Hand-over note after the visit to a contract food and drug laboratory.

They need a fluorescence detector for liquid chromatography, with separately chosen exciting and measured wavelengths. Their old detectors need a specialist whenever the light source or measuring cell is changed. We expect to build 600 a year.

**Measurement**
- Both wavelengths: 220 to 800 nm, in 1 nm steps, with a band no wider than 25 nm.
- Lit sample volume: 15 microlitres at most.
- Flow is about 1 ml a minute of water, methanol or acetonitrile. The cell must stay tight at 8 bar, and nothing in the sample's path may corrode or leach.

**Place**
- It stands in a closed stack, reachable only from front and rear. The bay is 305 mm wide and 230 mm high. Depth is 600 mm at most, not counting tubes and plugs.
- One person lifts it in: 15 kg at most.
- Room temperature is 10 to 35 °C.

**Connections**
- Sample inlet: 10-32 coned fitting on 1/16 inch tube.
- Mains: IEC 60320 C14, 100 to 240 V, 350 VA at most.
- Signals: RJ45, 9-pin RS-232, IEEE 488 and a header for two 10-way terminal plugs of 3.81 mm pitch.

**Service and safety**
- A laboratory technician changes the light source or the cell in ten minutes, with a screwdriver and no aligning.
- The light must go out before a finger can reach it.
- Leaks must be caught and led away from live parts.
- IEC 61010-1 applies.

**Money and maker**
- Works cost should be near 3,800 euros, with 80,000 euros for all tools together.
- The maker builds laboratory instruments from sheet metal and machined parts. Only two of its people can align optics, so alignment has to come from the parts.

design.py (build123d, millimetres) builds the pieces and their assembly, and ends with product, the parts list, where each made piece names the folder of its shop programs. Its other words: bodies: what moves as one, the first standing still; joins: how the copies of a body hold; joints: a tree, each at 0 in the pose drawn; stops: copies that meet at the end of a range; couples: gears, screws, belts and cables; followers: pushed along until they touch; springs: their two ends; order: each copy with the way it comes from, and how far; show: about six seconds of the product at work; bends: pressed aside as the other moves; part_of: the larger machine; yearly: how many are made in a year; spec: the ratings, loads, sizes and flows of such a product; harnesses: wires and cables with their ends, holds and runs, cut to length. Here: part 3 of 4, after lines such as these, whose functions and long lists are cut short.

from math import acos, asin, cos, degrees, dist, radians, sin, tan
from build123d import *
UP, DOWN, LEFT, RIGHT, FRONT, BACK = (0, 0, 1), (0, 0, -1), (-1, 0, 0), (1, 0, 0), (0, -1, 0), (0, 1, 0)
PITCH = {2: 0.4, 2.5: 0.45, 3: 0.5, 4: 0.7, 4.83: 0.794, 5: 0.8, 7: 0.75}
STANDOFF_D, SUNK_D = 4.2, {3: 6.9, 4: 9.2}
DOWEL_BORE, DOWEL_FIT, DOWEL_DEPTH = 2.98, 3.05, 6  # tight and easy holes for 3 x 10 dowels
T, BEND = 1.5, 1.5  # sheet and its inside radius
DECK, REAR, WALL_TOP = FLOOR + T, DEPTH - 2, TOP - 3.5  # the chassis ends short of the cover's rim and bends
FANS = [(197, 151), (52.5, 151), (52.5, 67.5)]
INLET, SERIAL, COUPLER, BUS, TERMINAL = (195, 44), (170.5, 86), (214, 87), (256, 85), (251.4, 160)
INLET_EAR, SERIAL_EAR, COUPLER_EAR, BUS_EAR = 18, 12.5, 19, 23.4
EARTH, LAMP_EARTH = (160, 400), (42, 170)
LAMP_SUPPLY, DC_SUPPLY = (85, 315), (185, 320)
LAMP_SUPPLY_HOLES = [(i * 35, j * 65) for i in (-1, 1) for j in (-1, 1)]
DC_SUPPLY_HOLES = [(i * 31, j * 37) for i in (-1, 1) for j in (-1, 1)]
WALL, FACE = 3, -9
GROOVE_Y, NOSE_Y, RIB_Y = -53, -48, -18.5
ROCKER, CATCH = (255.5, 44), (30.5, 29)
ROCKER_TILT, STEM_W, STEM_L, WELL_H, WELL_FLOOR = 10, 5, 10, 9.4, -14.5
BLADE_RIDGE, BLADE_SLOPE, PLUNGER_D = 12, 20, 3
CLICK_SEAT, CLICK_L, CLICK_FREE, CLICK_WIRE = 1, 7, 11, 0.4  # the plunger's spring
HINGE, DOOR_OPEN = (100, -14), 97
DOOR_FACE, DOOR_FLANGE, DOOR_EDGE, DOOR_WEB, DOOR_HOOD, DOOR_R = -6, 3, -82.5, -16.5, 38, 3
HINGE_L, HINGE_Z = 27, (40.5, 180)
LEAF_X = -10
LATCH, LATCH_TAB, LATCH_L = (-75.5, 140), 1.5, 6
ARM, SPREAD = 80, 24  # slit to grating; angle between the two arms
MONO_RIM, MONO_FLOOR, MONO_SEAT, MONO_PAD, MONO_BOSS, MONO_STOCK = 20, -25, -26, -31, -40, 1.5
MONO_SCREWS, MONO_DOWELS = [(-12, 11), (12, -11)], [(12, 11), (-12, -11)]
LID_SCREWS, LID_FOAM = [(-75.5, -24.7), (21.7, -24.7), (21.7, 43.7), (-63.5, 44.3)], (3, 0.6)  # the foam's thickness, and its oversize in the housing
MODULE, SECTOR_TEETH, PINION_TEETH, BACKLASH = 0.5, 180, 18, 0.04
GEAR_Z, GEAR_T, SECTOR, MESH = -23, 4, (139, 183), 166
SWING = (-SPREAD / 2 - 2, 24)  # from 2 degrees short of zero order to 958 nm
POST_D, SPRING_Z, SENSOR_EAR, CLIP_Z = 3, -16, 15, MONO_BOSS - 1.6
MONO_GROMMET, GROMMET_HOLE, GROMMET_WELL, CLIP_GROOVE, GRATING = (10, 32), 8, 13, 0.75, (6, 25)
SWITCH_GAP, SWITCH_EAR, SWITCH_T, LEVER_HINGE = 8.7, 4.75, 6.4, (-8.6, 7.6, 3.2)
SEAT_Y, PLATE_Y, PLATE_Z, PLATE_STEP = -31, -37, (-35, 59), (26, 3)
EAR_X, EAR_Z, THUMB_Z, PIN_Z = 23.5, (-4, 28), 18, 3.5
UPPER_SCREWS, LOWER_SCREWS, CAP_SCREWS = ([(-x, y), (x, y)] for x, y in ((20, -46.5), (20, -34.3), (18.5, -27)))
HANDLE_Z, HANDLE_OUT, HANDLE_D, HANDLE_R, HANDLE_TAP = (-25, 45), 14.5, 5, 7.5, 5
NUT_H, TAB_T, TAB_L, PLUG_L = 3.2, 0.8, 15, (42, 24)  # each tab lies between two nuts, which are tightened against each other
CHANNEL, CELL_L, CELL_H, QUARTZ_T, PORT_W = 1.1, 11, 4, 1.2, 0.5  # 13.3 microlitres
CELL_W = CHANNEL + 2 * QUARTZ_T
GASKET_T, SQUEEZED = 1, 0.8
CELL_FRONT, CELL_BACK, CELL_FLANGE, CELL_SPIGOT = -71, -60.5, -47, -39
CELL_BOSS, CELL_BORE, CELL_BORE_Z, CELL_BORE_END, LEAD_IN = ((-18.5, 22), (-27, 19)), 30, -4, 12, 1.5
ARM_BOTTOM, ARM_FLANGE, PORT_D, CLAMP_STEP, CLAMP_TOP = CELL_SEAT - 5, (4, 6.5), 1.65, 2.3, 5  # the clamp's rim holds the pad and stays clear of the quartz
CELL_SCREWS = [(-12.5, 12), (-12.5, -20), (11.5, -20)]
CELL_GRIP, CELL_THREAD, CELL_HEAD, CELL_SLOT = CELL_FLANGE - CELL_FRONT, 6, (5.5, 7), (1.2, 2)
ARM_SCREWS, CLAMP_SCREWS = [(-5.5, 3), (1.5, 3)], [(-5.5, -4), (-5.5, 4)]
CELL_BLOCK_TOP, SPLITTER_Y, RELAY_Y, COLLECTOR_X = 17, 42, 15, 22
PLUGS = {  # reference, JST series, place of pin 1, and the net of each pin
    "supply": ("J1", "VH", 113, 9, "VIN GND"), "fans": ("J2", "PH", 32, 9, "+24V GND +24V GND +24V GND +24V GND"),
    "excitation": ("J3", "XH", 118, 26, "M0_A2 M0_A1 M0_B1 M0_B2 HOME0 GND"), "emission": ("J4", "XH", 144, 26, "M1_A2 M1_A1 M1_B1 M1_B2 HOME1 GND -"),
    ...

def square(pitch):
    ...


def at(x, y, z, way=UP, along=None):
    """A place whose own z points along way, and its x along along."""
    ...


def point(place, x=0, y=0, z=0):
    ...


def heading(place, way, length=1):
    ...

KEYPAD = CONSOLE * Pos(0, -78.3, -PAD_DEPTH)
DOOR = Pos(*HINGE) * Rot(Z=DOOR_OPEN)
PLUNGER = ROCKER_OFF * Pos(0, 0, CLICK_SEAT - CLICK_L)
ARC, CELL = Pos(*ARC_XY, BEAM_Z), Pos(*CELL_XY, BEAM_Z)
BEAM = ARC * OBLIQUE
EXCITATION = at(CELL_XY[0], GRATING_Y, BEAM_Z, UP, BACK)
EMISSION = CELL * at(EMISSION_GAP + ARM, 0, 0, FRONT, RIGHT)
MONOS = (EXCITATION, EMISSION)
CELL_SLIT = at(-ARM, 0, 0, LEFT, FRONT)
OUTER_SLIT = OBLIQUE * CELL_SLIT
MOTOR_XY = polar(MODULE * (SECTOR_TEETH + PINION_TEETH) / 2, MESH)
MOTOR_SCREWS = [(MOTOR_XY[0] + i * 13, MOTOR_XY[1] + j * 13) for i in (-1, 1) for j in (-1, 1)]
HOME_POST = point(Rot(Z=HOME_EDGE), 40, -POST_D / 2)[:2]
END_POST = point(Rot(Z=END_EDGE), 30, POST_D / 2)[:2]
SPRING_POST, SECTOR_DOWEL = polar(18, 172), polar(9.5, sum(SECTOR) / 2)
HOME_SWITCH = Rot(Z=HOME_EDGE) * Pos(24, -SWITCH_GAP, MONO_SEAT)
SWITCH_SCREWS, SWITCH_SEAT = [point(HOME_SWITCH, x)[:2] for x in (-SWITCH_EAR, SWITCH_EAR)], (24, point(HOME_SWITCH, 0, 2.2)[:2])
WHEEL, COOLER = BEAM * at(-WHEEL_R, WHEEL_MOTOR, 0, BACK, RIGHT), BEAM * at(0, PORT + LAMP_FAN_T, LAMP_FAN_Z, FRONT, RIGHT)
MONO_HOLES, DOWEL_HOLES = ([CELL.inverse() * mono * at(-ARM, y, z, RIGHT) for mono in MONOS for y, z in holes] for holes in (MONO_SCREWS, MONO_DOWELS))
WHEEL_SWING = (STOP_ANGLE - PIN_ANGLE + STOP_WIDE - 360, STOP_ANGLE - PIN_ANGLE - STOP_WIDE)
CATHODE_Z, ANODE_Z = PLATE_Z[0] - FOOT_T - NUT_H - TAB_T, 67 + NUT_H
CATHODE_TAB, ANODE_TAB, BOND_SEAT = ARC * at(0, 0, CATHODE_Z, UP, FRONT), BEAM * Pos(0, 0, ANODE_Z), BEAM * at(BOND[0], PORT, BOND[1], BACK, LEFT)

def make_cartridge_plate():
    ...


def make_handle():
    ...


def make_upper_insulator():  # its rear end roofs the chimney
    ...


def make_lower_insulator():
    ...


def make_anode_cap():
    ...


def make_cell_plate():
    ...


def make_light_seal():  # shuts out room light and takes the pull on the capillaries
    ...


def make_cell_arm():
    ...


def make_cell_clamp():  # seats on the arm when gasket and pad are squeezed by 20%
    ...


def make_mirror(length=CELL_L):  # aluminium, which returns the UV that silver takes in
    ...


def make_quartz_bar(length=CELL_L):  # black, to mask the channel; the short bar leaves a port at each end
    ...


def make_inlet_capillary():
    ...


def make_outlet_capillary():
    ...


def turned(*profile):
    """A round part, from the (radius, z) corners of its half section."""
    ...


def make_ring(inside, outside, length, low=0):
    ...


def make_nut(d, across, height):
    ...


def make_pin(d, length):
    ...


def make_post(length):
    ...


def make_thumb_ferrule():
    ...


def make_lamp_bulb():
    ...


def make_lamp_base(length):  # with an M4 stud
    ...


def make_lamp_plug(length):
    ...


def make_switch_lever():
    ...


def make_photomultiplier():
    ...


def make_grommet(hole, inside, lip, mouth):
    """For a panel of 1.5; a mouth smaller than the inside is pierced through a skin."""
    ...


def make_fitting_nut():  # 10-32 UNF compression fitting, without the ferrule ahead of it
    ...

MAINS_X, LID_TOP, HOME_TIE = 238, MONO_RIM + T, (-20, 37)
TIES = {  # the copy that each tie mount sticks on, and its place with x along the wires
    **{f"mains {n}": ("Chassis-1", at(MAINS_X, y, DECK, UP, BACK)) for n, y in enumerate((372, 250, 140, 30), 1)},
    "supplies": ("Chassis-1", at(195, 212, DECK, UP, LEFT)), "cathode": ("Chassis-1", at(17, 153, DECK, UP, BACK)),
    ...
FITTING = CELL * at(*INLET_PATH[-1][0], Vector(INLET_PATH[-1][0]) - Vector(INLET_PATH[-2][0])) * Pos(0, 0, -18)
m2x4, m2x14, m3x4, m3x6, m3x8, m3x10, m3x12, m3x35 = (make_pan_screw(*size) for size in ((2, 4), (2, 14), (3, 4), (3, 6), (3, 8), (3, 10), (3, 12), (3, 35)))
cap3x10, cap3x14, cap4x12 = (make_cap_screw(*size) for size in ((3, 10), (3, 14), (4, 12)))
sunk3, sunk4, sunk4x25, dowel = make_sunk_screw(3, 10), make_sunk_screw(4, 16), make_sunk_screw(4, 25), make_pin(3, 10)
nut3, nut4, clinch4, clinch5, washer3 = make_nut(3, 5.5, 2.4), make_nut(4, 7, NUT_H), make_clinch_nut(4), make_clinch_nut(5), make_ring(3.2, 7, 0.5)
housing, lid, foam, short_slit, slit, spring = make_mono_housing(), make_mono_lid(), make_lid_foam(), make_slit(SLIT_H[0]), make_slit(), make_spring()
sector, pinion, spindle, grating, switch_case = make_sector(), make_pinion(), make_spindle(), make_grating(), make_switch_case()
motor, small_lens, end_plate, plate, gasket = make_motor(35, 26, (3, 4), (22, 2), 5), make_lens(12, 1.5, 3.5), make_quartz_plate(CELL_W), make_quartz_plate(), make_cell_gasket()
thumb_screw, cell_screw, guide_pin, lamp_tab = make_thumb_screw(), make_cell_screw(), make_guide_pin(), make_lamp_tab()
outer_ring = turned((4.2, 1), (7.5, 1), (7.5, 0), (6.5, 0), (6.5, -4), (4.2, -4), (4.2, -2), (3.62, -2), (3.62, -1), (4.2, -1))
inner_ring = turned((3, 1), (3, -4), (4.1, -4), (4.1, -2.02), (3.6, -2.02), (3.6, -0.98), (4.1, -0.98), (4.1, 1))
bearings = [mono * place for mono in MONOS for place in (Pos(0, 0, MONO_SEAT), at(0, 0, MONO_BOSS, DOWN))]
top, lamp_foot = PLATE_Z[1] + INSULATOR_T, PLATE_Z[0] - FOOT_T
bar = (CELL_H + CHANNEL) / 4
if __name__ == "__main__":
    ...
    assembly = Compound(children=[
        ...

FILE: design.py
        CELL * Pos(0, SPLITTER_Y, CELL_BLOCK_TOP) * turned((0, -5), (7.45, -5), (7.45, 0), (10, 0), (10, 1), (0, 1)),
        EMISSION * OUTER_SLIT * make_photomultiplier(),
        *[EMISSION * OUTER_SLIT * Pos(0, y, 3) * m3x8 for y in (-SENSOR_EAR, SENSOR_EAR)],
        *[EXCITATION * OUTER_SLIT * Pos(0, y) * m3x6 for y in (-SENSOR_EAR, SENSOR_EAR)],  # Blanking screw

        *[mono * housing for mono in MONOS],  # Mono housing
        *[mono * at(5 - ARM, y, z, RIGHT) * cap4x12 for mono in MONOS for y, z in MONO_SCREWS],  # Mono screw
        *[CELL * hole * Pos(0, 0, -DOWEL_DEPTH) * dowel for hole in DOWEL_HOLES],  # Housing dowel
        *[EXCITATION * place * short_slit for place in (CELL_SLIT, OUTER_SLIT)],  # Short slit
        *[EMISSION * place * slit for place in (CELL_SLIT, OUTER_SLIT)],  # Slit
        *[place * outer_ring for place in bearings],  # Bearing outer ring
        *[place * inner_ring for place in bearings],  # Bearing inner ring
        *[mono * spindle for mono in MONOS],  # Spindle
        *[mono * Pos(0, 0, CLIP_Z) * make_ring(6.1, 8, 0.6) for mono in MONOS],  # Preload washer
        *[mono * Pos(0, 0, CLIP_Z - 0.7) * make_ring(5, 11, 0.7) for mono in MONOS],  # Spindle clip
        *[mono * grating for mono in MONOS],  # Grating
        *[mono * Pos(0, 0, GEAR_Z) * sector for mono in MONOS],  # Sector
        *[mono * Pos(*SECTOR_DOWEL, GEAR_Z) * dowel for mono in MONOS],  # Sector dowel
        *[mono * Pos(*SPRING_POST, SPRING_Z + 2.2) * make_post(9) for mono in MONOS],  # Sector post
        *[mono * Pos(*post, SPRING_Z + 2.2) * make_post(16) for mono in MONOS for post in (HOME_POST, END_POST)],  # Stop post
        *[mono * at(*SPRING_POST, SPRING_Z, Vector(*HOME_POST) - Vector(*SPRING_POST)) * Pos(0, 0, -POST_D / 2) * spring for mono in MONOS],  # Spring
        *[mono * Pos(*MOTOR_XY, MONO_PAD) * motor for mono in MONOS],  # Grating motor
        *[mono * Pos(*MOTOR_XY, MONO_PAD - 28) * make_pin(5, 50) for mono in MONOS],  # Motor shaft
        *[mono * Location((*MOTOR_XY, GEAR_Z - 1), MESH + 180 + 180 / PINION_TEETH) * pinion for mono in MONOS],  # Pinion
        *[mono * Pos(x, y, MONO_SEAT) * m3x8 for mono in MONOS for x, y in MOTOR_SCREWS],  # Motor screw
        *[mono * HOME_SWITCH * switch_case for mono in MONOS],  # Home switch
        *[mono * HOME_SWITCH * Location(LEVER_HINGE, 12.5) * make_switch_lever() for mono in MONOS],  # Switch lever
        *[mono * Pos(x, y, MONO_SEAT + SWITCH_T) * m2x14 for mono in MONOS for x, y in SWITCH_SCREWS],  # Switch screw
        *[mono * at(x, y, MONO_FLOOR - 5, DOWN) * make_ring(2.2, 5, 0.3) for mono in MONOS for x, y in SWITCH_SCREWS],  # Switch washer
        *[mono * at(x, y, MONO_FLOOR - 5.3, DOWN) * make_nut(2, 4, 1.6) for mono in MONOS for x, y in SWITCH_SCREWS],  # Switch nut
        *[mono * Pos(*MONO_GROMMET, MONO_FLOOR - 5) * make_grommet(GROMMET_HOLE, 5, 1.8, 2.4) for mono in MONOS],  # Mono grommet
        *[mono * Pos(0, 0, MONO_RIM) * foam for mono in MONOS],  # Lid foam
        *[mono * Pos(0, 0, MONO_RIM) * lid for mono in MONOS],  # Mono lid
        *[mono * Pos(x, y, LID_TOP) * m3x6 for mono in MONOS for x, y in LID_SCREWS],  # Lid screw

        ARC * make_cartridge_plate(),  # Cartridge plate-1
        ARC * Pos(0, PLATE_Y) * make_handle(),  # Handle-1
        *[ARC * at(0, SEAT_Y - SUNK_D[3] / 2 + 3.36, z, BACK) * sunk3 for z in HANDLE_Z],  # Handle screw
        *[ARC * at(x, PLATE_Y, THUMB_Z, FRONT) * make_thumb_ferrule() for x in (-EAR_X, EAR_X)],  # Thumb ferrule
        *[ARC * at(x, PLATE_Y, THUMB_Z, FRONT) * thumb_screw for x in (-EAR_X, EAR_X)],  # Thumb screw
        ARC * Pos(0, 0, PLATE_Z[1]) * make_upper_insulator(),  # Upper insulator-1
        *[ARC * Pos(x, y, top) * washer3 for x, y in UPPER_SCREWS],  # Insulator washer
        *[ARC * Pos(x, y, top + 0.5) * cap3x14 for x, y in UPPER_SCREWS],  # Upper screw
        ARC * Pos(0, 0, PLATE_Z[0]) * make_lower_insulator(),  # Lower insulator-1
        *[ARC * at(x, y, lamp_foot, DOWN) * m3x10 for x, y in LOWER_SCREWS],  # Lower screw
        ARC * make_lamp_bulb(),  # Lamp bulb-1
        ARC * at(0, 0, -22, DOWN) * make_lamp_base(-22 - PLATE_Z[0]),  # Cathode base-1
        ARC * Pos(0, 0, 45) * make_lamp_base(22),  # Anode base-1
        *[ARC * Pos(0, 0, z) * nut4 for z in (CATHODE_Z + TAB_T, CATHODE_Z - NUT_H, ANODE_Z - NUT_H, ANODE_Z + TAB_T)],  # Lamp nut
        *[place * lamp_tab for place in (CATHODE_TAB, ANODE_TAB)],  # Lamp tab
        CATHODE_TAB * make_lamp_plug(PLUG_L[0]),  # Cathode plug-1
        ANODE_TAB * make_lamp_plug(PLUG_L[1]),  # Anode plug-1
        ARC * Pos(0, 0, top) * make_anode_cap(),  # Anode cap-1
        *[ARC * Pos(x, y, top + 3) * washer3 for x, y in CAP_SCREWS],  # Cap washer
        *[ARC * Pos(x, y, top + 3.5) * cap3x10 for x, y in CAP_SCREWS],  # Cap screw

        CELL * make_cell_plate(),  # Cell plate-1
        *[CELL * at(x, CELL_FRONT, z, FRONT, (1, 0, -1)) * cell_screw for x, z in CELL_SCREWS],  # Cell screw
        CELL * make_cell_arm(),  # Cell arm-1
        *[CELL * at(x, CELL_SPIGOT + ARM_FLANGE[0], z, BACK) * m3x8 for x, z in ARM_SCREWS],  # Arm screw
        CELL * make_cell_clamp(),  # Cell clamp-1
        *[CELL * Pos(x, y, CLAMP_TOP) * m3x12 for x, y in CLAMP_SCREWS],  # Clamp screw
        *[CELL * Pos(0, 0, side * (CELL_H + SQUEEZED) / 2) * gasket for side in (-1, 1)],  # Cell gasket
        *[CELL * at(side * CHANNEL / 2, 0, 0, (side, 0, 0), UP) * plate for side in (1, -1)],  # Cell window
        CELL * at(-CELL_W / 2, 0, 0, LEFT, UP) * make_mirror(),  # Cell mirror-1
        CELL * Pos(0, 0, bar) * make_quartz_bar(),  # Long bar-1
        CELL * Pos(0, 0, -bar) * make_quartz_bar(CELL_L - 2 * PORT_W),  # Short bar-1
        *[CELL * at(0, side * CELL_L / 2, 0, (0, side, 0), UP) * end_plate for side in (1, -1)],  # End window
        CELL * at(0, -CELL_L / 2 - QUARTZ_T, 0, FRONT, UP) * make_mirror(CELL_W),  # End mirror-1
        CELL * make_inlet_capillary(),  # Inlet capillary-1
        CELL * make_outlet_capillary(),  # Outlet capillary-1
        CELL * make_light_seal(),  # Light seal-1
        FITTING * make_fitting_nut(),  # Fitting nut-1
        FITTING * turned((0.79, 11.5), (1.9, 11.5), (1.9, 13), (0.95, 15.6), (0.79, 15.6)),  # Fitting ferrule-1
    ])

def made(name, material, finish, **more):
    return {name: {"folder": name.lower().replace(" ", "_"), "material": material, "finish": finish, **more}}


def bought(names, kind, finish=None, material=None, grams=None, **more):
    entry = {"bought": kind, "finish": finish, "material": material, "grams": grams, **more}
    return {name: {key: value for key, value in entry.items() if value is not None} for name in names.split(", ")}


def thread(d, start, end, male=False):
    return {"male": male, "d": d, "pitch": PITCH[d], "from": list(start), "to": list(end)}


def threads(d, holes, z0, z1):
    return [thread(d, (x, y, z0), (x, y, z1)) for x, y in holes]


def copies(name, count, first=1):
    return [f"{name}-{n}" for n in range(first, first + count)]


def ones(names):
    return [f"{name}-1" for name in names.split(", ")]


def joined(some, other, how):
    return [[copy, other, how] for copy in some]


def put(some, way=UP, travel=40, place=Location()):
    return {"put": ones(some) if isinstance(some, str) else some, "from": heading(place, way), "travel": travel}


def led(some, *moves):
    return {"put": ones(some) if isinstance(some, str) else some, "path": [list(move) for move in moves]}


def group(name, first, *steps):
    return {"group": name, "steps": [{"put": ones(first) if isinstance(first, str) else first}, *steps]}


SHEET, BAR, PROFILE, STEEL = "aluminium 5052-H32", "aluminium 6061-T6", "aluminium 6063-T6", "stainless steel 316"
BLACK, CREAM, PLASTIC, STAINLESS, LOCKED = "black anodised", "#d9d8cb paint", "black plastic", "stainless steel", "zinc steel, thread lock"
FAN, MOTOR, SMALL_MOTOR = "axial fan 80 x 80 x 25, 24 V 2.4 W, 64 m3/h", "stepper motor NEMA 14, 35 x 28, 0.9 degrees, 0.5 A, 0.1 N m", "stepper motor NEMA 8, 20 x 28, 0.2 A, 0.016 N m"
LAMP, SWITCH, BALL_BEARING = "xenon short-arc lamp 150 W, 20 V", "lever microswitch 20 x 10 x 6.4 with solder tags, 5 A", "flanged ball bearing F686ZZ, 6 x 13 x 5"
ROCKER_UNIT = f"rocker switch 31 x 14, 2-pole, 250 V 10 A, 5 N, its plunger on a compression spring: wire {CLICK_WIRE}, outer {PLUNGER_D}, free length {CLICK_FREE}, 1.5 N/mm"
LATCH_UNIT, THUMB_UNIT = "quarter-turn pawl latch with friction spring, slotted head", "captive panel screw M4, knurled, cross recess"
SMALL_FAN, DISPLAY_UNIT, CATCH_UNIT = "axial fan 40 x 40 x 28, 24 V 4.8 W, 31 m3/h, 300 Pa", "graphic LCD module 128 x 64, serial, 3.3 V 0.2 W", "snap-in magnetic catch 25 x 8.5"
LOWER_HINGE, UPPER_HINGE = (f"offset lift-off hinge 27 mm, {hand} hand" for hand in ("left", "right"))
LEAF_THREADS = {side: [[thread(3, (x, y, -side * z), (x, y - 6, -side * z)) for z in (1.5, 10.5)] for x, y in ((0, FACE - HINGE[1]), (LEAF_X, DOOR_FLANGE))] for side in (-1, 1)}

PIECES = {
    **made("Chassis", SHEET, "brushed aluminium"), **made("Cover", "steel DC01", "#e2e5e1 paint"), **made("Bezel", "PC-ABS V0", "#dcdbcf plastic"),
    **made("Board carrier", SHEET, "aluminium"), **made("Drip tray", "PP", PLASTIC), **made("Tube bracket", SHEET, "aluminium"),
    **made("Control board", "FR4", "green"), **made("Key board", "FR4", "green"), **made("Key spacer", "PET", "white plastic"), **made("Overlay", "PET", "#b3b7c2 plastic"),
    **made("Display pane", "PET", "clear"), **made("Guide pin", "stainless steel 303", STAINLESS), **made("Short slit", "stainless steel 304", STAINLESS),
    **made("Lamp door", SHEET, CREAM), **made("Latch bracket", SHEET, CREAM), **made("Lamp shield", SHEET, BLACK), **made("Wheel bracket", SHEET, BLACK),
    **made("Bench", BAR, BLACK), **made("Lamp block", PROFILE, BLACK), **made("Cell block", PROFILE, BLACK), **made("Condenser barrel", BAR, BLACK), **made("Filter wheel", BAR, BLACK),
    **made("Mono housing", "aluminium A356", "black paint"), **made("Mono lid", SHEET, BLACK), **made("Lid foam", "foam", "black foam"), **made("Slit", "stainless steel 304", STAINLESS),
    **made("Spindle", BAR, BLACK), **made("Sector", "brass C260", "brass"), **made("Pinion", "alloy steel 42CrMo4", "blackened steel"), **made("Spring", "stainless steel 304", STAINLESS),
    **made("Cartridge plate", BAR, "aluminium"), **made("Handle", "stainless steel 304", "polished stainless steel"), **made("Anode cap", "PEEK", "#b39a6e plastic"),
    **made("Upper insulator", "ceramic machinable", "white ceramic"), **made("Lower insulator", "polyimide", "#4f453d plastic"),
    **made("Cell plate", BAR, "#d3d6d2 paint"), **made("Cell arm", STEEL, STAINLESS), **made("Cell clamp", BAR, BLACK), **made("Cell gasket", "rubber FFKM", "black rubber"),
    **made("Cell screw", "stainless steel 303", STAINLESS, threads=[thread(4, (0, 0, -CELL_GRIP), (0, 0, -CELL_GRIP - CELL_THREAD), True)]),
    **made("Cell window", "quartz glass", "clear"), **made("Cell mirror", SHEET, "polished aluminium"), **made("Long bar", "quartz glass", "black glass"), **made("Short bar", "quartz glass", "black glass"),
    **made("End window", "quartz glass", "clear"), **made("End mirror", SHEET, "polished aluminium"), **made("Inlet capillary", STEEL, STAINLESS), **made("Outlet capillary", STEEL, STAINLESS),
    **made("Light seal", "silicone", "black rubber"),

    **bought("Wheel motor screw", "ISO7045 M2x4"), **bought("Switch screw", "ISO7045 M2x14", LOCKED), **bought("Display screw", "ISO7045 M2.5x6"), **bought("DC supply screw", "ISO7045 M3x4"),
    **bought("Lamp fan screw", "ISO7045 M3x35", LOCKED), **bought("Motor screw", "ISO7045 M3x8", LOCKED), **bought("Arm screw", "ISO7045 M3x8", "stainless steel A2"),
    **bought("DC supply washer", "DIN137 M3"), **bought("Wheel motor washer", "DIN137 M2"),
    **bought("Board screw, Knuckle screw, Cut-out screw, Shield screw, Lid screw, Blanking screw", "ISO7045 M3x6"), **bought("Leaf screw, Photomultiplier screw", "ISO7045 M3x8"),
    **bought("Magnet screw, Lower screw", "ISO7045 M3x10"), **bought("Cap screw", "ISO4762 M3x10", STAINLESS), **bought("Reed screw, Clamp screw", "ISO7045 M3x12", "stainless steel A2"),
    **bought("Carrier screw, Lamp supply screw, Bezel screw", "ISO7045 M4x6"), **bought("Bench screw, Bracket screw, Bonding screw", "ISO7045 M4x8"), **bought("Cover screw", "ISO7045 M4x8", "#e2e5e1 paint"),
    **bought("Tray screw", "ISO7045 M4x12", "stainless steel A2"), **bought("Foot screw", "ISO7045 M5x12"), **bought("Upper screw", "ISO4762 M3x14", STAINLESS), **bought("Mono screw", "ISO4762 M4x12"),
    **bought("Inlet screw, Handle screw", "ISO10642 M3x10"), **bought("Block screw", "ISO10642 M4x16"), **bought("Wheel set screw", "ISO4026 M3x4", LOCKED),
    **bought("Inlet nut", "ISO4032 M3"), **bought("Earth nut, Lamp nut", "ISO4032 M4"), **bought("Insulator washer, Cap washer, Knuckle washer, Magnet washer", "ISO7089 M3"),
    **bought("Switch washer", "ISO7089 M2"), **bought("Switch nut", "ISO4032 M2"), **bought("Housing dowel, Sector dowel", "ISO2338 3x10"), **bought("Wheel stop", "STANDOFF M3x8"),
    **bought("Lamp block screw", "ISO10642 M4x25", "stainless steel A2"), **bought("Lamp block spacer", "steatite spacer 10 x 10, bore 4.3", "white ceramic", "ceramic steatite", 1.7),
    **bought("Bonding washer", "serrated lock washer DIN 6798 A, M4", "zinc steel", "spring steel", 0.2), **bought("Wheel pin", "headed grooved pin 3 x 7", STAINLESS, STAINLESS, 0.5),
    **bought("Clinch nut M4", "CLINCH M4"), **bought("Clinch nut M5", "CLINCH M5"), **bought("Earth stud", "STUD M4x16"), **bought("Bezel insert", "INSERT M4x5"),
    **bought("Board standoff", "STANDOFF M3x10"), **bought("Magnet standoff", "STANDOFF M3x5", CREAM), **bought("Spindle clip", "DIN6799 5"),
    **bought("Cover washer", "nylon cup washer M4, 11 x 2", "#e6e2d0 plastic", "PA6", 0.2), **bought("Foot", "rubber foot 25 x 20 with steel washer, M5", "black rubber", "rubber", 9.5),
    **bought("Fan rivet", "nylon snap rivet 4.2, grip 5.5", PLASTIC, "PA6", 0.2), **bought("Coupler rivet", "RIVET 3x2.5", "aluminium"),
    **bought("Sector post", "headed grooved pin 3 x 9", STAINLESS, STAINLESS, 0.6), **bought("Stop post", "headed grooved pin 3 x 16", STAINLESS, STAINLESS, 1),
    **bought("Display standoff", "solder standoff M2.5 x 6", "tin", "brass", 0.7, threads=threads(2.5, [(0, 0)], -6, 0)),
    **bought("Serial jack screw", "D-sub jack screw M3", "nickel", "brass", 1, threads=[thread(3, (0, 0, 0), (0, 0, -5), True)]),
    **bought("Bus jack screw", "IEEE 488 jack screw M3", "blackened steel", "steel", 2, threads=[thread(3, (0, 0, 0), (0, 0, -5), True)]),
    **bought("Bonding nut", "serrated flange nut M4, class 8, zinc plated", "zinc steel", "steel", 1.5, threads=threads(4, [(0, 0)], 0, 4.6)),
    **bought("Hose clip", "spring band hose clip 10 x 6", STAINLESS, "stainless steel 301", 0.9),
    **bought("Tie mount", "self-adhesive cable tie mount 16 x 16", "white plastic", "PA6", 0.6),
    **bought("Shield grommet", "silicone grommet 14 x 10, 1.5 mm panel", "#ecece8 rubber", "silicone", 1),
    **bought("Mono grommet", "blind grommet 8 x 5, 1.5 mm panel, its skin pierced", "black rubber", "rubber", 0.5),
    **bought("Drain hose", "silicone hose 10 x 6", "translucent white", "silicone", 5, tube=10), **bought("Door gasket", "fabric-over-foam shielding gasket, D 9 x 4", "#7d6f60 fabric", "foam", 1),
    **bought("Fan frame", FAN, PLASTIC, "PBT-GF30", 44), **bought("Fan rotor", FAN, "dark grey plastic", "PBT-GF30", 30),
    **bought("Lamp fan frame", SMALL_FAN, PLASTIC, "PBT-GF30", 28), **bought("Lamp fan rotor", SMALL_FAN, "dark grey plastic", "PBT-GF30", 20),
    **bought("Mains inlet", "IEC appliance inlet C14, 10 A, with two fuses F3.15 A", PLASTIC, "PA6", 25),
    **bought("Mains switch, Rocker", ROCKER_UNIT, PLASTIC, "PA6", 5), **bought("Cover catch", CATCH_UNIT, PLASTIC, "PA6", 2), **bought("Catch poles", CATCH_UNIT, "zinc steel", "steel", 4),
    **bought("Rocker plunger", ROCKER_UNIT, "white plastic", "PA6", 0.05), **bought("Contact blade", ROCKER_UNIT, "silver", "brass", 0.6),
    **bought("Rocker spring", ROCKER_UNIT, "spring steel", "spring steel", 0.1),
    **bought("Serial socket", "D-sub 9 socket, solder cups", "nickel", "steel", 6, threads=threads(3, [(-SERIAL_EAR, 0), (SERIAL_EAR, 0)], 0, -4)),
    **bought("Bus socket", "IEEE 488 socket, 24 ways, right-angle board mount", "nickel", "steel", 18, threads=threads(3, [(-BUS_EAR, 0), (BUS_EAR, 0)], 0, -4)),
    **bought("Network coupler", "RJ45 panel coupler, screened", "nickel", "steel", 14), **bought("Signal terminal", "two-level terminal header, 2 x 10 ways, 3.81 pitch", "#4fb265 plastic", "PA6", 14),
    **bought("Lamp supply", "cased xenon lamp power supply with 20 kV igniter in the anode lead, 100-240 V in, 150 W out", "aluminium", "aluminium", 900, threads=threads(4, LAMP_SUPPLY_HOLES, 0, 6)),
    **bought("DC supply", "enclosed power supply 24 V 50 W, 2.2 A, 99 x 82 x 30, 85-264 V in", "aluminium", "aluminium", 230, threads=threads(3, DC_SUPPLY_HOLES, 0, 2.5)),
    **bought("Display", DISPLAY_UNIT, PLASTIC, "FR4", 35), **bought("Display glass", DISPLAY_UNIT, "#3f7560 plastic", "glass", 14),
    **bought("Lower hinge leaf", LOWER_HINGE, "black paint", "zinc", 8, threads=LEAF_THREADS[-1][0]), **bought("Lower hinge knuckle", LOWER_HINGE, "black paint", "zinc", 14, threads=LEAF_THREADS[-1][1]),
    **bought("Upper hinge leaf", UPPER_HINGE, "black paint", "zinc", 8, threads=LEAF_THREADS[1][0]), **bought("Upper hinge knuckle", UPPER_HINGE, "black paint", "zinc", 14, threads=LEAF_THREADS[1][1]),
    **bought("Latch body", LATCH_UNIT, STAINLESS, STAINLESS, 1.5, threads=[thread(7, (0, 0, 0), (0, 0, 6), True)]),
    **bought("Latch shaft", LATCH_UNIT, STAINLESS, STAINLESS, 3.8, threads=[thread(4, (0, 0, 6), (0, 0, 15), True)]),
    **bought("Latch nut", "panel nut M7 x 0.75, 9 across flats", STAINLESS, STAINLESS, 0.5, threads=threads(7, [(0, 0)], 0, 2)), **bought("Pawl nut", "ISO4035 M4", STAINLESS),
    **bought("Latch pawl", "latch pawl 11 x 7, tapped M4", STAINLESS, STAINLESS, 0.9, threads=threads(4, [(0, 0)], 0, 2)),
    **bought("Friction washer", "wave spring washer 4.1 x 7 x 0.3, 0.65 mm free, 50 N", "spring steel", "spring steel", 0.05, flexible=True),
    **bought("Reed switch", "flange-mount reed switch with leads, 0.5 A, closes within 13 mm", PLASTIC, "PA6", 5), **bought("Interlock magnet", "flange-mount actuator magnet for a reed switch", PLASTIC, "PA6", 7),
    **bought("Thermal cut-out", "snap-action thermal cut-out with spade tabs, opens at 90 C", PLASTIC, "phenolic", 6),
    **bought("Thumb ferrule", THUMB_UNIT, STAINLESS, STAINLESS, 2), **bought("Thumb screw", THUMB_UNIT, STAINLESS, STAINLESS, 7, threads=[thread(4, (0, 0, -6), (0, 0, -11), True)]),
    **bought("Lamp bulb", LAMP, "clear", "quartz glass", 12),
    **bought("Cathode base", LAMP, "nickel", "brass", 10, threads=[thread(4, (0, 0, 13), (0, 0, 27), True)]), **bought("Anode base", LAMP, "nickel", "brass", 16, threads=[thread(4, (0, 0, 22), (0, 0, 36), True)]),
    **bought("Lamp tab", "push-on tab 6.3 x 0.8 for an M4 stud", "nickel", "brass", 0.7), **bought("Cathode plug", "push-on receptacle 6.3 in a long nylon housing", "white plastic", "PA6", 2),
    **bought("Anode plug", "push-on receptacle 6.3 in a silicone boot that seals on its cable, 25 kV", "#3b4a68 rubber", "silicone", 2),
    **bought("Condenser lens", "aspheric fused silica lens 25 mm, f 24", "clear", "quartz glass", 7), **bought("Relay lens", "aspheric fused silica lens 12 mm, f 12", "clear", "quartz glass", 1),
    **bought("Beam splitter", "fused silica beam splitter cube 10 mm, 90:10", "clear", "quartz glass", 2), **bought("Grating", "aberration-corrected concave holographic grating 25 x 25, R 80, 1200 lines/mm varied 0.3 % a mm, for arms of 80 at 24 degrees", "chrome", "glass", 10),
    **bought("Order filter", "long-pass glass filter 10 x 1, 400 nm", "clear", "glass", 0.2), **bought("Erbium filter", "erbium glass wavelength filter 10 x 1", "#e8a8c0 glass", "glass", 0.2),
    **bought("Photodiode", "UV silicon photodiode in a flanged can, 15 mm", "nickel", "steel", 3), **bought("Photomultiplier", "photomultiplier module with its high-voltage supply, 200-900 nm, 5 V 0.1 W", BLACK, "aluminium", 80),
    **bought("Grating motor", MOTOR, "black paint", "steel", 123, threads=threads(3, square(26), 0, -4)), **bought("Motor shaft", MOTOR, "ground steel", "stainless steel 303", 8),
    **bought("Wheel motor", SMALL_MOTOR, "black paint", "steel", 53, threads=threads(2, square(16), 0, -2.5)), **bought("Wheel shaft", SMALL_MOTOR, "ground steel", "stainless steel 303", 4),
    **bought("Home switch", SWITCH, PLASTIC, "PBT", 1.6), **bought("Switch lever", SWITCH, STAINLESS, "stainless steel 301", 0.15),
    **bought("Bearing outer ring", BALL_BEARING, "ground steel", "bearing steel", 2.4), **bought("Bearing inner ring", BALL_BEARING, "ground steel", "bearing steel", 0.9),
    **bought("Preload washer", "wave spring washer 6.1 x 8, 1 mm free, 4 N", "spring steel", "spring steel", 0.05, flexible=True),
    **bought("Fitting nut", "HPLC compression screw 10-32 for 1/16 inch tube", STAINLESS, STEEL, 2, threads=[thread(4.83, (0, 0, 4.5), (0, 0, 11.5), True)], hosted=True),
    **bought("Fitting ferrule", "HPLC ferrule for 1/16 inch tube", STAINLESS, STEEL, 0.2),
}

QUARTZ = copies("Cell window", 2) + ones("Long bar, Short bar") + copies("End window", 2)
BODIES = {
    "frame": ones("Chassis"),
    "door": ones("Lamp door, Lower hinge knuckle, Upper hinge knuckle, Door gasket, Latch bracket, Latch body, Latch nut, Interlock magnet")
    + copies("Knuckle screw", 4) + copies("Knuckle washer", 4) + copies("Magnet standoff", 2) + copies("Magnet screw", 2) + copies("Magnet washer", 2),
    "pawl": ones("Latch shaft, Friction washer, Latch pawl, Pawl nut"),
    "rocker": ones("Rocker"),
    "plunger": ones("Rocker plunger"),
    "wheel": ones("Filter wheel, Wheel shaft, Wheel set screw, Wheel pin, Order filter, Erbium filter"),
    "cartridge": ones("Cartridge plate, Handle, Upper insulator, Lower insulator, Lamp bulb, Cathode base, Anode base, Anode cap") + copies("Lamp nut", 4)
    + [copy for name in ("Handle screw", "Thumb ferrule", "Insulator washer", "Upper screw", "Lower screw", "Cap washer", "Cap screw", "Lamp tab") for copy in copies(name, 2)],
    "cathode plug": ones("Cathode plug"),
    "anode plug": ones("Anode plug"),
    "cell": ones("Cell plate, Cell arm, Cell clamp, Cell mirror, End mirror, Inlet capillary, Outlet capillary, Light seal, Fitting ferrule")
    + QUARTZ + copies("Arm screw", 2) + copies("Clamp screw", 2) + copies("Cell gasket", 2),
    "fitting": ones("Fitting nut"),
    "lamp fan": ones("Lamp fan rotor"),
    **{f"fan {n}": [f"Fan rotor-{n}"] for n in (1, 2, 3)},
    **{f"lamp screw {n}": [f"Thumb screw-{n}"] for n in (1, 2)},
    **{f"cell screw {n}": [f"Cell screw-{n}"] for n in (1, 2, 3)},
}
MOUNTS = dict(zip(TIES, copies("Tie mount", len(TIES))))
JOINS = [
    *joined(copies("Clinch nut M4", 6) + copies("Clinch nut M5", 4) + copies("Earth stud", 4), "Chassis-1", "press"),
    *joined(copies("Clinch nut M4", 3, 7) + copies("Board standoff", 9), "Board carrier-1", "press"),
    *[[f"Fan rivet-{n + 1}", f"Fan frame-{n // 4 + 1}", "snap"] for n in range(12)],
    *[[MOUNTS[name], on, "glue"] for name, (on, _) in TIES.items()],
    *joined(ones("Bus socket, Signal terminal"), "Control board-1", "solder"), *joined(copies("Display standoff", 4), "Key board-1", "solder"),
    *joined(copies("Bezel insert", 6), "Bezel-1", "press"),  # the knurled inserts are melted in with a hot tip
    *joined(ones("Mains switch, Cover catch"), "Bezel-1", "snap"),
    *joined(ones("Bezel, Key spacer"), "Key board-1", "glue"), *joined(ones("Key spacer, Display pane"), "Overlay-1", "glue"),
    ["Drain hose-1", "Drip tray-1", "press"], ["Hose clip-1", "Drain hose-1", "clamp"],  # the hose is stretched over the spigot by hand
    ["Door gasket-1", "Lamp door-1", "glue"], ["Latch bracket-1", "Lamp door-1", "weld"], *joined(copies("Magnet standoff", 2), "Lamp door-1", "press"),
    *joined(copies("Guide pin", 2) + ones("Condenser barrel"), "Lamp block-1", "press"), ["Shield grommet-1", "Lamp shield-1", "snap"],
    ["Condenser lens-1", "Condenser barrel-1", "glue"],  # a bead of silicone at its rim, which bears heat and UV
    *joined(copies("Relay lens", 2) + ones("Beam splitter, Photodiode"), "Cell block-1", "glue"), *joined(ones("Order filter, Erbium filter"), "Filter wheel-1", "glue"),
    *joined(copies("Thumb ferrule", 2), "Cartridge plate-1", "press"), *joined(copies("Housing dowel", 4), "Cell block-1", "press"),
    ["Wheel stop-1", "Wheel bracket-1", "press"], ["Wheel pin-1", "Filter wheel-1", "press"],
    *joined(ones("Inlet capillary, Outlet capillary"), "Cell arm-1", "braze"),
    *joined(ones("Cell plate, Inlet capillary, Outlet capillary"), "Light seal-1", "glue"),  # it bonds as it cures
    ["Fitting ferrule-1", "Inlet capillary-1", "crimp"],  # its own nut swages it on at the first tightening
    *[join for plate in QUARTZ[:2] for join in joined(QUARTZ[2:], plate, "weld")],  # lapped faces, fused in a furnace
    ["Cell mirror-1", "Cell window-2", "glue"], ["End mirror-1", "End window-2", "glue"],  # a bead of silicone round each rim, which also keeps leaks off its face
]


def hinge(name, on, moves, place, axis=UP, **more):
    return {"name": name, "type": "hinge", "on": on, "moves": moves, "at": point(place), "axis": heading(place, axis), **more}


def screw_joint(name, on, place, axis, d, turns, **more):
    return {**hinge(name, on, name, place, axis), "type": "screw", "pitch": PITCH[d], "range": [0, 360 * turns], "comes_out": True, **more}


LAMP_TURNS, CELL_TURNS, LAMP_OUT, PLUG_OUT = 8, 9, 65, 14
LAMP_FREE, CELL_FREE = {f"lamp screw {n}": 360 * LAMP_TURNS for n in (1, 2)}, {f"cell screw {n}": 360 * CELL_TURNS for n in (1, 2, 3)}
JOINTS = [
    hinge("door", "frame", "door", DOOR * Pos(0, 0, HINGE_Z[0]), range=[-DOOR_OPEN, 2.5], holds_by="hand"),  # it meets the inlet capillary; with that led aside it swings on to 14
    hinge("latch", "door", "pawl", DOOR * Pos(LATCH[0], LATCH_TAB, LATCH[1]), BACK, range=[0, 90], after={"door": -DOOR_OPEN}, holds_by=ones("Friction washer, Latch body")),
    hinge("mains", "frame", "rocker", Pos(ROCKER[0], GROOVE_Y, ROCKER[1]), range=[0, 2 * ROCKER_TILT], holds_by=ones("Rocker plunger, Contact blade")),
    {**hinge("click", "rocker", "plunger", PLUNGER), "type": "slide", "range": [0, 1]},
    hinge("filter", "frame", "wheel", WHEEL, range=list(WHEEL_SWING)),  # held by its motor's current
    hinge("lamp fan", "frame", "lamp fan", COOLER * Pos(0, 0, 5)),
    *[hinge(f"fan {n + 1}", "frame", f"fan {n + 1}", at(x, REAR - 15, z, BACK)) for n, (x, z) in enumerate(FANS)],
    # Lamp screws and cell screws leave their threads, but are captive and come away with cartridge and cell
    *[screw_joint(f"lamp screw {n + 1}", "frame", ARC * Pos(x, PLATE_Y, THUMB_Z), FRONT, 4, LAMP_TURNS) for n, x in enumerate((-EAR_X, EAR_X))],
    {**hinge("lamp", "frame", "cartridge", ARC, FRONT), "type": "slide", "range": [0, LAMP_OUT], "comes_out": True, "after": LAMP_FREE},  # its two plugs are pulled first, but the leads also let it out with them on
    *[{**hinge(f"{pole.lower()} plug", "cartridge", f"{pole.lower()} plug", tab * Pos(TAB_L, 0, TAB_T / 2), RIGHT), "type": "slide", "range": [0, PLUG_OUT], "comes_out": True,
       "holds_by": [f"{pole} plug-1", f"Lamp tab-{n}"]} for n, pole, tab in ((1, "Cathode", CATHODE_TAB), (2, "Anode", ANODE_TAB))],
    *[screw_joint(f"cell screw {n + 1}", "frame", CELL * Pos(x, CELL_FRONT, z), FRONT, 4, CELL_TURNS, after={"door": -DOOR_OPEN}) for n, (x, z) in enumerate(CELL_SCREWS)],
    {**hinge("cell", "frame", "cell", CELL * Pos(0, CELL_FLANGE, CELL_BORE_Z), FRONT), "type": "slide", "range": [0, 72], "comes_out": True, "after": {"door": -DOOR_OPEN, **CELL_FREE}},
    screw_joint("fitting", "cell", FITTING, DOWN, 4.83, 6, hosted=True, comes_out=False),
]
STOPS = [{"joint": "door", "at": -DOOR_OPEN, "between": ones("Lamp door, Bezel")}, *[{"joint": "filter", "at": end, "between": ones("Wheel pin, Wheel stop")} for end in WHEEL_SWING],
         *[{"joint": "mains", "at": end, "between": ones("Rocker, Mains switch")} for end in (0, 2 * ROCKER_TILT)]]
FOLLOWERS = [{"joint": "click", "between": ones("Rocker plunger, Contact blade"), "toward": -1}]
SPRINGS = [{"copy": "Rocker spring-1", "from": ["rocker", point(PLUNGER, z=CLICK_L)], "to": ["plunger", point(PLUNGER)]}]
COUPLES, SLITS = [], {1: copies("Short slit", 2), 2: copies("Slit", 2)}


def stick(*hosts):
    """Sticks the tie mounts on these copies."""
    return [put([MOUNTS[name]], UP, 15, place) for name, (on, place) in TIES.items() if on in hosts]


def mono_steps(n, mono):
    """Builds one monochromator. The grating goes in last, when the housing is screwed on."""
    def own(name, count=1):
        return copies(name, count, (n - 1) * count + 1)

    top, bottom = ([f"Bearing outer ring-{k}", f"Bearing inner ring-{k}"] for k in (2 * n - 1, 2 * n))
    return [
        group(f"table {n}", own("Spindle"), put(own("Sector dowel"), DOWN, 30, mono), put(own("Sector"), DOWN, 30, mono), put(own("Sector post"), UP, 40, mono), put(own("Grating"), UP, 30, mono)),
        group(f"drive {n}", own("Grating motor") + own("Motor shaft"), put(own("Pinion"), UP, 20, mono)),  # pressed on with the shaft backed from behind
        group(f"mono {n}", own("Mono housing"), put(SLITS[n][:1], UP, 10, mono * CELL_SLIT), put(SLITS[n][1:], UP, 10, mono * OUTER_SLIT),
              put(top, UP, 60, mono), put(bottom, DOWN, 20, mono), put(own("Stop post", 2) + own("Mono grommet"), UP, 60, mono),
              put([f"@drive {n}"], DOWN, 40, mono), put(own("Motor screw", 4), UP, 60, mono),
              put(own("Home switch") + own("Switch lever"), UP, 60, mono), put(own("Switch screw", 2), UP, 60, mono),
              put(own("Switch washer", 2), DOWN, 10, mono), put(own("Switch nut", 2), DOWN, 10, mono), *stick(*own("Mono housing")),
              *[put(copies("Blanking screw", 2), UP, 20, mono * OUTER_SLIT)] * (n == 1)),
        put(own("Housing dowel", 2), RIGHT, 20, mono), put([f"@mono {n}"], RIGHT, 60, mono), led(own("Mono screw", 2), heading(mono, RIGHT, 14), heading(mono, UP, 50)),
        put([f"@table {n}"], UP, 70, mono), put(own("Preload washer"), DOWN, 10, mono), put(own("Spindle clip"), RIGHT, 40, mono), put(own("Spring"), UP, 45, mono),
    ]


for n, (name, mono) in enumerate(zip(("excitation", "emission"), MONOS), 1):
    BODIES |= {name: [f"{piece}-{n}" for piece in ("Spindle", "Sector", "Sector dowel", "Sector post", "Grating", "Preload washer", "Spindle clip")] + copies("Bearing inner ring", 2, 2 * n - 1),
               f"{name} motor": [f"Motor shaft-{n}", f"Pinion-{n}"], f"{name} home": [f"Switch lever-{n}"]}
    JOINS += [*joined(copies("Bearing outer ring", 2, 2 * n - 1) + copies("Stop post", 2, 2 * n - 1), f"Mono housing-{n}", "press"),
              *joined(SLITS[n], f"Mono housing-{n}", "glue"), [f"Sector dowel-{n}", f"Spindle-{n}", "press"], [f"Mono grommet-{n}", f"Mono housing-{n}", "snap"],
              [f"Sector-{n}", f"Spindle-{n}", "press"], [f"Sector post-{n}", f"Sector-{n}", "press"], [f"Grating-{n}", f"Spindle-{n}", "glue"],
              [f"Spindle clip-{n}", f"Spindle-{n}", "snap"], [f"Pinion-{n}", f"Motor shaft-{n}", "press"], [f"Lid foam-{n}", f"Mono lid-{n}", "glue"]]
    ratio = SECTOR_TEETH / PINION_TEETH
    JOINTS += [hinge(f"{name} motor", "frame", f"{name} motor", mono * Pos(*MOTOR_XY, GEAR_Z), DOWN, range=[ratio * end for end in SWING]),
               hinge(name, "frame", name, mono * Pos(0, 0, MONO_SEAT), range=list(SWING)),
               hinge(f"{name} home", "frame", f"{name} home", mono * HOME_SWITCH * Pos(LEVER_HINGE), DOWN, range=[0, 10.5])]
    STOPS += [{"joint": name, "at": end, "between": [f"Sector-{n}", post]} for end, post in zip(SWING, copies("Stop post", 2, 2 * n - 1))]
    COUPLES.append({"follows": name, "drive": f"{name} motor", "ratio": 1 / ratio, "between": [f"Sector-{n}", f"Pinion-{n}"]})
    FOLLOWERS.append({"joint": f"{name} home", "between": [f"Switch lever-{n}", f"Sector-{n}"], "toward": -1})
    ends = [(Vector(*a) - (Vector(*b) - Vector(*a)).normalized() * POST_D / 2) for a, b in ((HOME_POST, SPRING_POST), (SPRING_POST, HOME_POST))]
    SPRINGS.append({"copy": f"Spring-{n}", "from": ["frame", point(mono, ends[0].X, ends[0].Y, SPRING_Z)], "to": [name, point(mono, ends[1].X, ends[1].Y, SPRING_Z)]})

ORDER = [
    {"put": ones("Chassis")},
    put(copies("Clinch nut M4", 3), RIGHT, 10), put(copies("Clinch nut M4", 3, 4), LEFT, 10), put(copies("Clinch nut M5", 4)),
    put(copies("Earth stud", 2), FRONT), put(copies("Earth stud", 2, 3), DOWN), put(copies("Earth nut", 2), BACK),
    put(copies("Foot", 4), DOWN), put(copies("Foot screw", 4), DOWN),
    *[put([f"Fan frame-{n}", f"Fan rotor-{n}"], FRONT) for n in (1, 2, 3)], put(copies("Fan rivet", 12), BACK),
    put("Mains inlet", BACK), put(copies("Inlet screw", 2), BACK), put(copies("Inlet nut", 2), FRONT),
    put("Serial socket", FRONT), put(copies("Serial jack screw", 2), BACK), put("Network coupler", FRONT), put(copies("Coupler rivet", 2), BACK),

    group("keypad", "Key board", put(copies("Display standoff", 4), DOWN, 20, KEYPAD), put("Display, Display glass", DOWN, 20, KEYPAD), put(copies("Display screw", 4), DOWN, 20, KEYPAD),
          *[put(name, UP, 20, KEYPAD) for name in ("Key spacer", "Display pane", "Overlay")]),
    group("door", "Lamp door", put("Latch bracket", BACK, 20, DOOR), put(copies("Magnet standoff", 2), FRONT, 20, DOOR), put("Door gasket", BACK, 20, DOOR),
          put("Latch body, Latch shaft", FRONT, 30, DOOR), *[put(name, BACK, 20, DOOR) for name in ("Latch nut", "Friction washer", "Latch pawl", "Pawl nut")],
          put("Interlock magnet", BACK, 20, DOOR), *[put(copies(f"Magnet {name}", 2), BACK, 20, DOOR) for name in ("washer", "screw")]),
    group("front", "Bezel", put(copies("Bezel insert", 6), BACK), put("Mains switch, Contact blade, Rocker, Rocker plunger, Rocker spring", FRONT), put("Cover catch, Catch poles", FRONT), put(["@keypad"], UP, 40, KEYPAD),
          put("Lower hinge leaf, Lower hinge knuckle", FRONT), put("Upper hinge leaf, Upper hinge knuckle", FRONT), put(copies("Leaf screw", 4), BACK)),
    put(["@front"], FRONT), put(copies("Bezel screw", 6), BACK),

    group("wheel", "Wheel bracket", put("Wheel stop", DOWN, 20, WHEEL), put("Wheel motor, Wheel shaft", DOWN, 30, WHEEL),
          *[put(copies(f"Wheel motor {name}", 4), UP, 20, WHEEL) for name in ("washer", "screw")],
          put("Filter wheel", UP, 20, WHEEL), put("Wheel set screw", FRONT, 40, WHEEL), put("Wheel pin, Order filter, Erbium filter", UP, 20, WHEEL)),
    group("condenser", "Condenser barrel", put("Condenser lens", FRONT, 30, BEAM)),
    group("lamp house", "Lamp block", put(copies("Guide pin", 2), FRONT), put(["@condenser"], BACK, 20, BEAM), put("Thermal cut-out", BACK, 20, BEAM),
          put("Lamp fan frame, Lamp fan rotor", BACK, 30, BEAM), put(copies("Cut-out screw", 2) + copies("Lamp fan screw", 4), BACK, 40, BEAM)),
    *[step for n, mono in enumerate(MONOS, 1) for step in mono_steps(n, mono)[:3]],
    *[group(f"lid {n}", [f"Mono lid-{n}"], put([f"Lid foam-{n}"], DOWN, 10, mono)) for n, mono in enumerate(MONOS, 1)],
    group("optics", "Bench", *stick("Bench-1"), put("Reed switch"), put(copies("Reed screw", 2)), put("Cell block"), put(copies("Block screw", 3), DOWN),
          put(copies("Lamp block spacer", 3)), put(["@lamp house"]), put(copies("Lamp block screw", 3), DOWN),
          put("Relay lens", BACK, 60), put(["Relay lens-2"], RIGHT), put("Beam splitter"), put("Photodiode"), put(["@wheel"], LEFT, 60, BEAM), put(copies("Bracket screw", 2), UP, 20),
          *[step for n, mono in enumerate(MONOS, 1) for step in mono_steps(n, mono)[3:] + [put([f"@lid {n}"], UP, 40, mono), put(copies("Lid screw", 4, 4 * n - 3), UP, 40, mono)]],
          put("Photomultiplier", UP, 40, EMISSION * OUTER_SLIT), put(copies("Photomultiplier screw", 2), UP, 70, EMISSION * OUTER_SLIT),
          put("Lamp shield", UP, 90), put(copies("Shield screw", 2), UP, 90), put("Shield grommet", RIGHT, 20), *stick(*ones("Lamp shield, Mono lid"))),
    *stick("Chassis-1"), led(["@optics"], (0, 0, 6), (0, 16, 0), (0, 0, 200)), put(copies("Bench screw", 4), DOWN),
    put("Drip tray", DOWN), put("Tube bracket", FRONT, 60), put(copies("Tray screw", 2), DOWN), group("hose", "Drain hose", put("Hose clip", BACK, 15)), put(["@hose"], FRONT, 30),
    put("Lamp supply, DC supply", UP, 190), put(copies("DC supply washer", 4), DOWN), put(copies("Lamp supply screw", 4) + copies("DC supply screw", 4), DOWN), *stick("Lamp supply-1"),
    group("electronics", "Board carrier", put(copies("Clinch nut M4", 3, 7), UP, 10), put(copies("Board standoff", 9), RIGHT), put("Control board", LEFT),
          put("Bus socket", LEFT), put("Signal terminal", LEFT), put(copies("Board screw", 9), LEFT)),
    led(["@electronics"], (0, -12, 0), (0, 0, 190)), put(copies("Carrier screw", 3), DOWN), put(copies("Bus jack screw", 2), BACK), put(copies("Bonding nut", 2)),
    put("Bonding washer", BACK, 12, BEAM), put("Bonding screw", BACK, 12, BEAM),

    group("lamp", "Cartridge plate", put("Handle", FRONT), put(copies("Handle screw", 2), BACK),
          *[put([f"Thumb ferrule-{n}", f"Thumb screw-{n}"], FRONT) for n in (1, 2)],
          put("Lower insulator", DOWN), put(copies("Lower screw", 2), DOWN), put("Lamp bulb, Cathode base, Anode base", UP, 120),
          *[put([copy], DOWN) for copy in ("Lamp nut-1", "Lamp tab-1", "Lamp nut-2")], put("Upper insulator"), put(copies("Insulator washer", 2)), put(copies("Upper screw", 2)),
          *[put([copy]) for copy in ("Lamp nut-3", "Lamp tab-2", "Lamp nut-4", "Anode cap-1")], put(copies("Cap washer", 2)), put(copies("Cap screw", 2)),
          put("Cathode plug", RIGHT, 25, CATHODE_TAB), put("Anode plug", RIGHT, 25, ANODE_TAB)),
    put(["@lamp"], FRONT, 110),
    group("quartz", ["Cell window-2"], put("Long bar, Short bar", RIGHT, 10), put("Cell window", RIGHT, 10), put("End window", BACK, 10), put(["End window-2"], FRONT, 10),
          put("Cell mirror", LEFT, 10), put("End mirror", FRONT, 10)),
    group("brazed arm", "Cell arm", put("Inlet capillary", DOWN, 70), put("Outlet capillary", DOWN, 130)),
    group("flow cell", ["@brazed arm"], put("Fitting nut", UP, 20, FITTING), put("Fitting ferrule", UP, 10, FITTING), put("Cell plate", UP, 80), put(copies("Arm screw", 2), BACK, 60),
          {"put": ones("Light seal"), "in_place": "poured"}, put("Cell gasket"), put(["@quartz"]), put(["Cell gasket-2"]), put("Cell clamp"), put(copies("Clamp screw", 2)),
          put(copies("Cell screw", 3), FRONT, 35)),
    put(["@flow cell"], FRONT, 80), led(["@door"], heading(DOOR, BACK, 42), (0, -150, 0)),
    *[put(copies(f"Knuckle {name}", 4), BACK, 20, DOOR) for name in ("washer", "screw")],  # the shut door is earthed through its gasket and the bare fin
    put("Cover", UP, 200),  # earthed through bare patches that its screws press on the chassis
    *[put(copies(name, 3, first), way, 20) for name in ("Cover washer", "Cover screw") for first, way in ((1, LEFT), (4, RIGHT))],
]



def socket(name):
    return {"board": "Control board-1", "ref": PLUGS[name][0]}


def end(on, by, place, **more):
    return {"on": on, "by": by, "at": point(place), "out": heading(place, UP), **more}


def leads(on, place, pitch=1.5):
    return end(on, "lead", place, row=heading(place, RIGHT), pitch=pitch)


def tabs(on, by, place, xs, **more):
    return end(on, by, place, pins={str(n): point(place, x) for n, x in enumerate(xs, 1)}, **more)


def ties(d, *names):
    """Cable ties round a bundle of this diameter."""
    return {name: {"tie": MOUNTS[name], "at": point(TIES[name][1], z=4.7 + d / 2), "along": heading(TIES[name][1], RIGHT)} for name in names}


def wires(plug, to, size, colours, amps, first=1):
    """One wire for each colour, from a socket's pins in turn to pins 1, 2, ... of the other end."""
    nets = PLUGS[plug][4].split()[first - 1:]
    return [[net, f"{plug}.{first + n}", f"{to}.{n + 1}", f"{size} {colour}", amps] for n, (net, colour) in enumerate(zip(nets, colours.split()))]


def screened(plug, d, colours):
    cores = [[net, str(n), str(n), colour, 0.02] for n, (net, colour) in enumerate(zip(PLUGS[plug][4].split(), colours.split()), 1)]
    return {"kind": f"{len(cores)}x0.14 screened cable", "d": d, "from": plug, "to": f"{plug} lead", "cores": cores}


def harness(name, ends, holds, runs, after="Bus jack screw-2", **conductors):
    return {"name": name, "after": after, "ends": ends, "holds": holds, "runs": runs, **conductors}


COILS, RAINBOW = "black green red blue", "brown red orange yellow green blue violet grey white black"
LIVE, NEUTRAL, PE = (f"0.75 mm2 {colour}" for colour in ("brown", "blue", "green-yellow"))
DC_TERMINALS, LAMP_FRONT = at(DC_SUPPLY[0], DC_SUPPLY[1] - 41, DECK + 17, FRONT, RIGHT), at(LAMP_SUPPLY[0], LAMP_SUPPLY[1] - 75, DECK, FRONT, RIGHT)
CUPS = at(SERIAL[0], REAR - T - 9, SERIAL[1], FRONT, RIGHT)
HOME_PLUG = at(*HOME_TIE, MONO_FLOOR - 13.2, RIGHT, BACK)  # a plug pair lies on its tie mount
HARNESSES = [
    *[harness(f"Home {n}", {"switch": tabs(f"Home switch-{n}", "solder", mono * HOME_SWITCH * at(-3.6, -9.3, SWITCH_T / 2, FRONT, RIGHT), (-4.4, 4.4)),
                            "plug": end(MOUNTS[f"home {n}"], "Micro-Fit 2", mono * HOME_PLUG, mates=f"Bench.home {n}", fitted_in_place=True)}, {},
              [["switch", 54, point(mono, *MONO_GROMMET, -24), point(mono, *MONO_GROMMET, -38), "plug"]], f"Spring-{n}",
              wires=[[net, f"switch.{pin}", f"plug.{pin}", f"AWG26 {colour}"] for pin, net, colour in ((1, f"HOME{n - 1}", "white"), (2, "GND", "black"))]) for n, mono in enumerate(MONOS, 1)],
    harness("Mains",
            {"inlet": tabs("Mains inlet-1", "spade 4.8", at(INLET[0], REAR - 32, INLET[1], FRONT, RIGHT), (8.4, -8.4, 0)),
             "switch": tabs("Mains switch-1", "spade 4.8", at(ROCKER[0], GROOVE_Y + 23, ROCKER[1], BACK, RIGHT), (-10.5, -3.5, 3.5, 10.5)),
             "earth": end("Earth stud-3", "ring M4", at(*EARTH, DECK, (1, -1, 0)), row=UP),
             "dc": tabs("DC supply-1", "fork M3", DC_TERMINALS, (-33, -23.5, -14), row=UP), "lamp": tabs("Lamp supply-1", "ferrule", LAMP_FRONT * Pos(25, 9), (-5, 0, 5))},
            {"fork": {"at": (MAINS_X - 2, 172, 29), "along": BACK}, **ties(6, "mains 1", "mains 2", "mains 3", "mains 4", "supplies")},
            [["switch", 58, "mains 4", 112, "mains 3", 32, "fork", 80, "mains 2", 124, "mains 1", 65, "inlet"], ["inlet", 55, (185, 380, 32), "earth"],
             ["fork", 68, "supplies", 75, "dc"], ["dc", 100, (150, 228, 33), (126, 211, 31), "lamp"]],
            wires=[["L", "inlet.1", "switch.1", LIVE, 2.8], ["N", "inlet.2", "switch.3", NEUTRAL, 2.8], ["PE", "inlet.3", "earth.1", PE], ["PE", "inlet.3", "dc.3", PE],
                   ["L1", "switch.2", "dc.1", LIVE, 2.8], ["N1", "switch.4", "dc.2", NEUTRAL, 2.8],
                   ["L1", "dc.1", "lamp.1", LIVE, 2.2], ["N1", "dc.2", "lamp.2", NEUTRAL, 2.2], ["PE", "dc.3", "lamp.3", PE]]),
    harness("Lamp earth", {"earth": end("Earth stud-4", "ring M4", at(*LAMP_EARTH, DECK, FRONT), row=UP),
                           "house": end("Lamp block-1", "ring M4", BOND_SEAT * at(0, 0, 0, RIGHT), row=heading(BOND_SEAT, UP))}, {},
            [["earth", 100, (30, 130, 40), (26, 105, 62), "house"]], wires=[["PE", "earth.1", "house.1", PE]]),
    harness("24 V", {"supply": socket("supply"), "dc": tabs("DC supply-1", "fork M3", DC_TERMINALS, (4.5, -4.5), row=UP)}, {},
            [["supply", 135, (228, 318, 60), (212, 285, 60), (204, 250, 52), "dc"]], wires=wires("supply", "dc", "AWG20", "red black", 1.5)),

    harness("Fans", {"fans": socket("fans"), "fan 4": leads("Lamp fan frame-1", COOLER * at(0, 20, 2, BACK, RIGHT)),
                     **{f"fan {n}": leads(f"Fan frame-{n}", at(x + side * 39.5, REAR - 14, z, (side, 0, 0), BACK)) for n, ((x, z), side) in enumerate(zip(FANS, (-1, 1, 1)), 1)}},
            ties(4, "fans 1", "fans 2") | ties(2, "fans 3", "fans 4"),
            [["fans", 125, (215, 400, 66), (175, 420, 68), "fans 1", 60, "fans 2", 65, "fan 1"], ["fans 2", 60, "fan 2"], ["fans 1", 55, "fan 3"],
             ["fans 2", 165, (110, 410, 122), (90, 370, 95), "fans 3", 160, (82, 248, 122), (84, 218, 140), "fans 4", 105, (84, 128, 160), (79, 108, 180), "fan 4"]],
            wires=[wire for n in (1, 2, 3, 4) for wire in wires("fans", f"fan {n}", "AWG26", "red black", 0.1 if n < 4 else 0.2, 2 * n - 1)]),
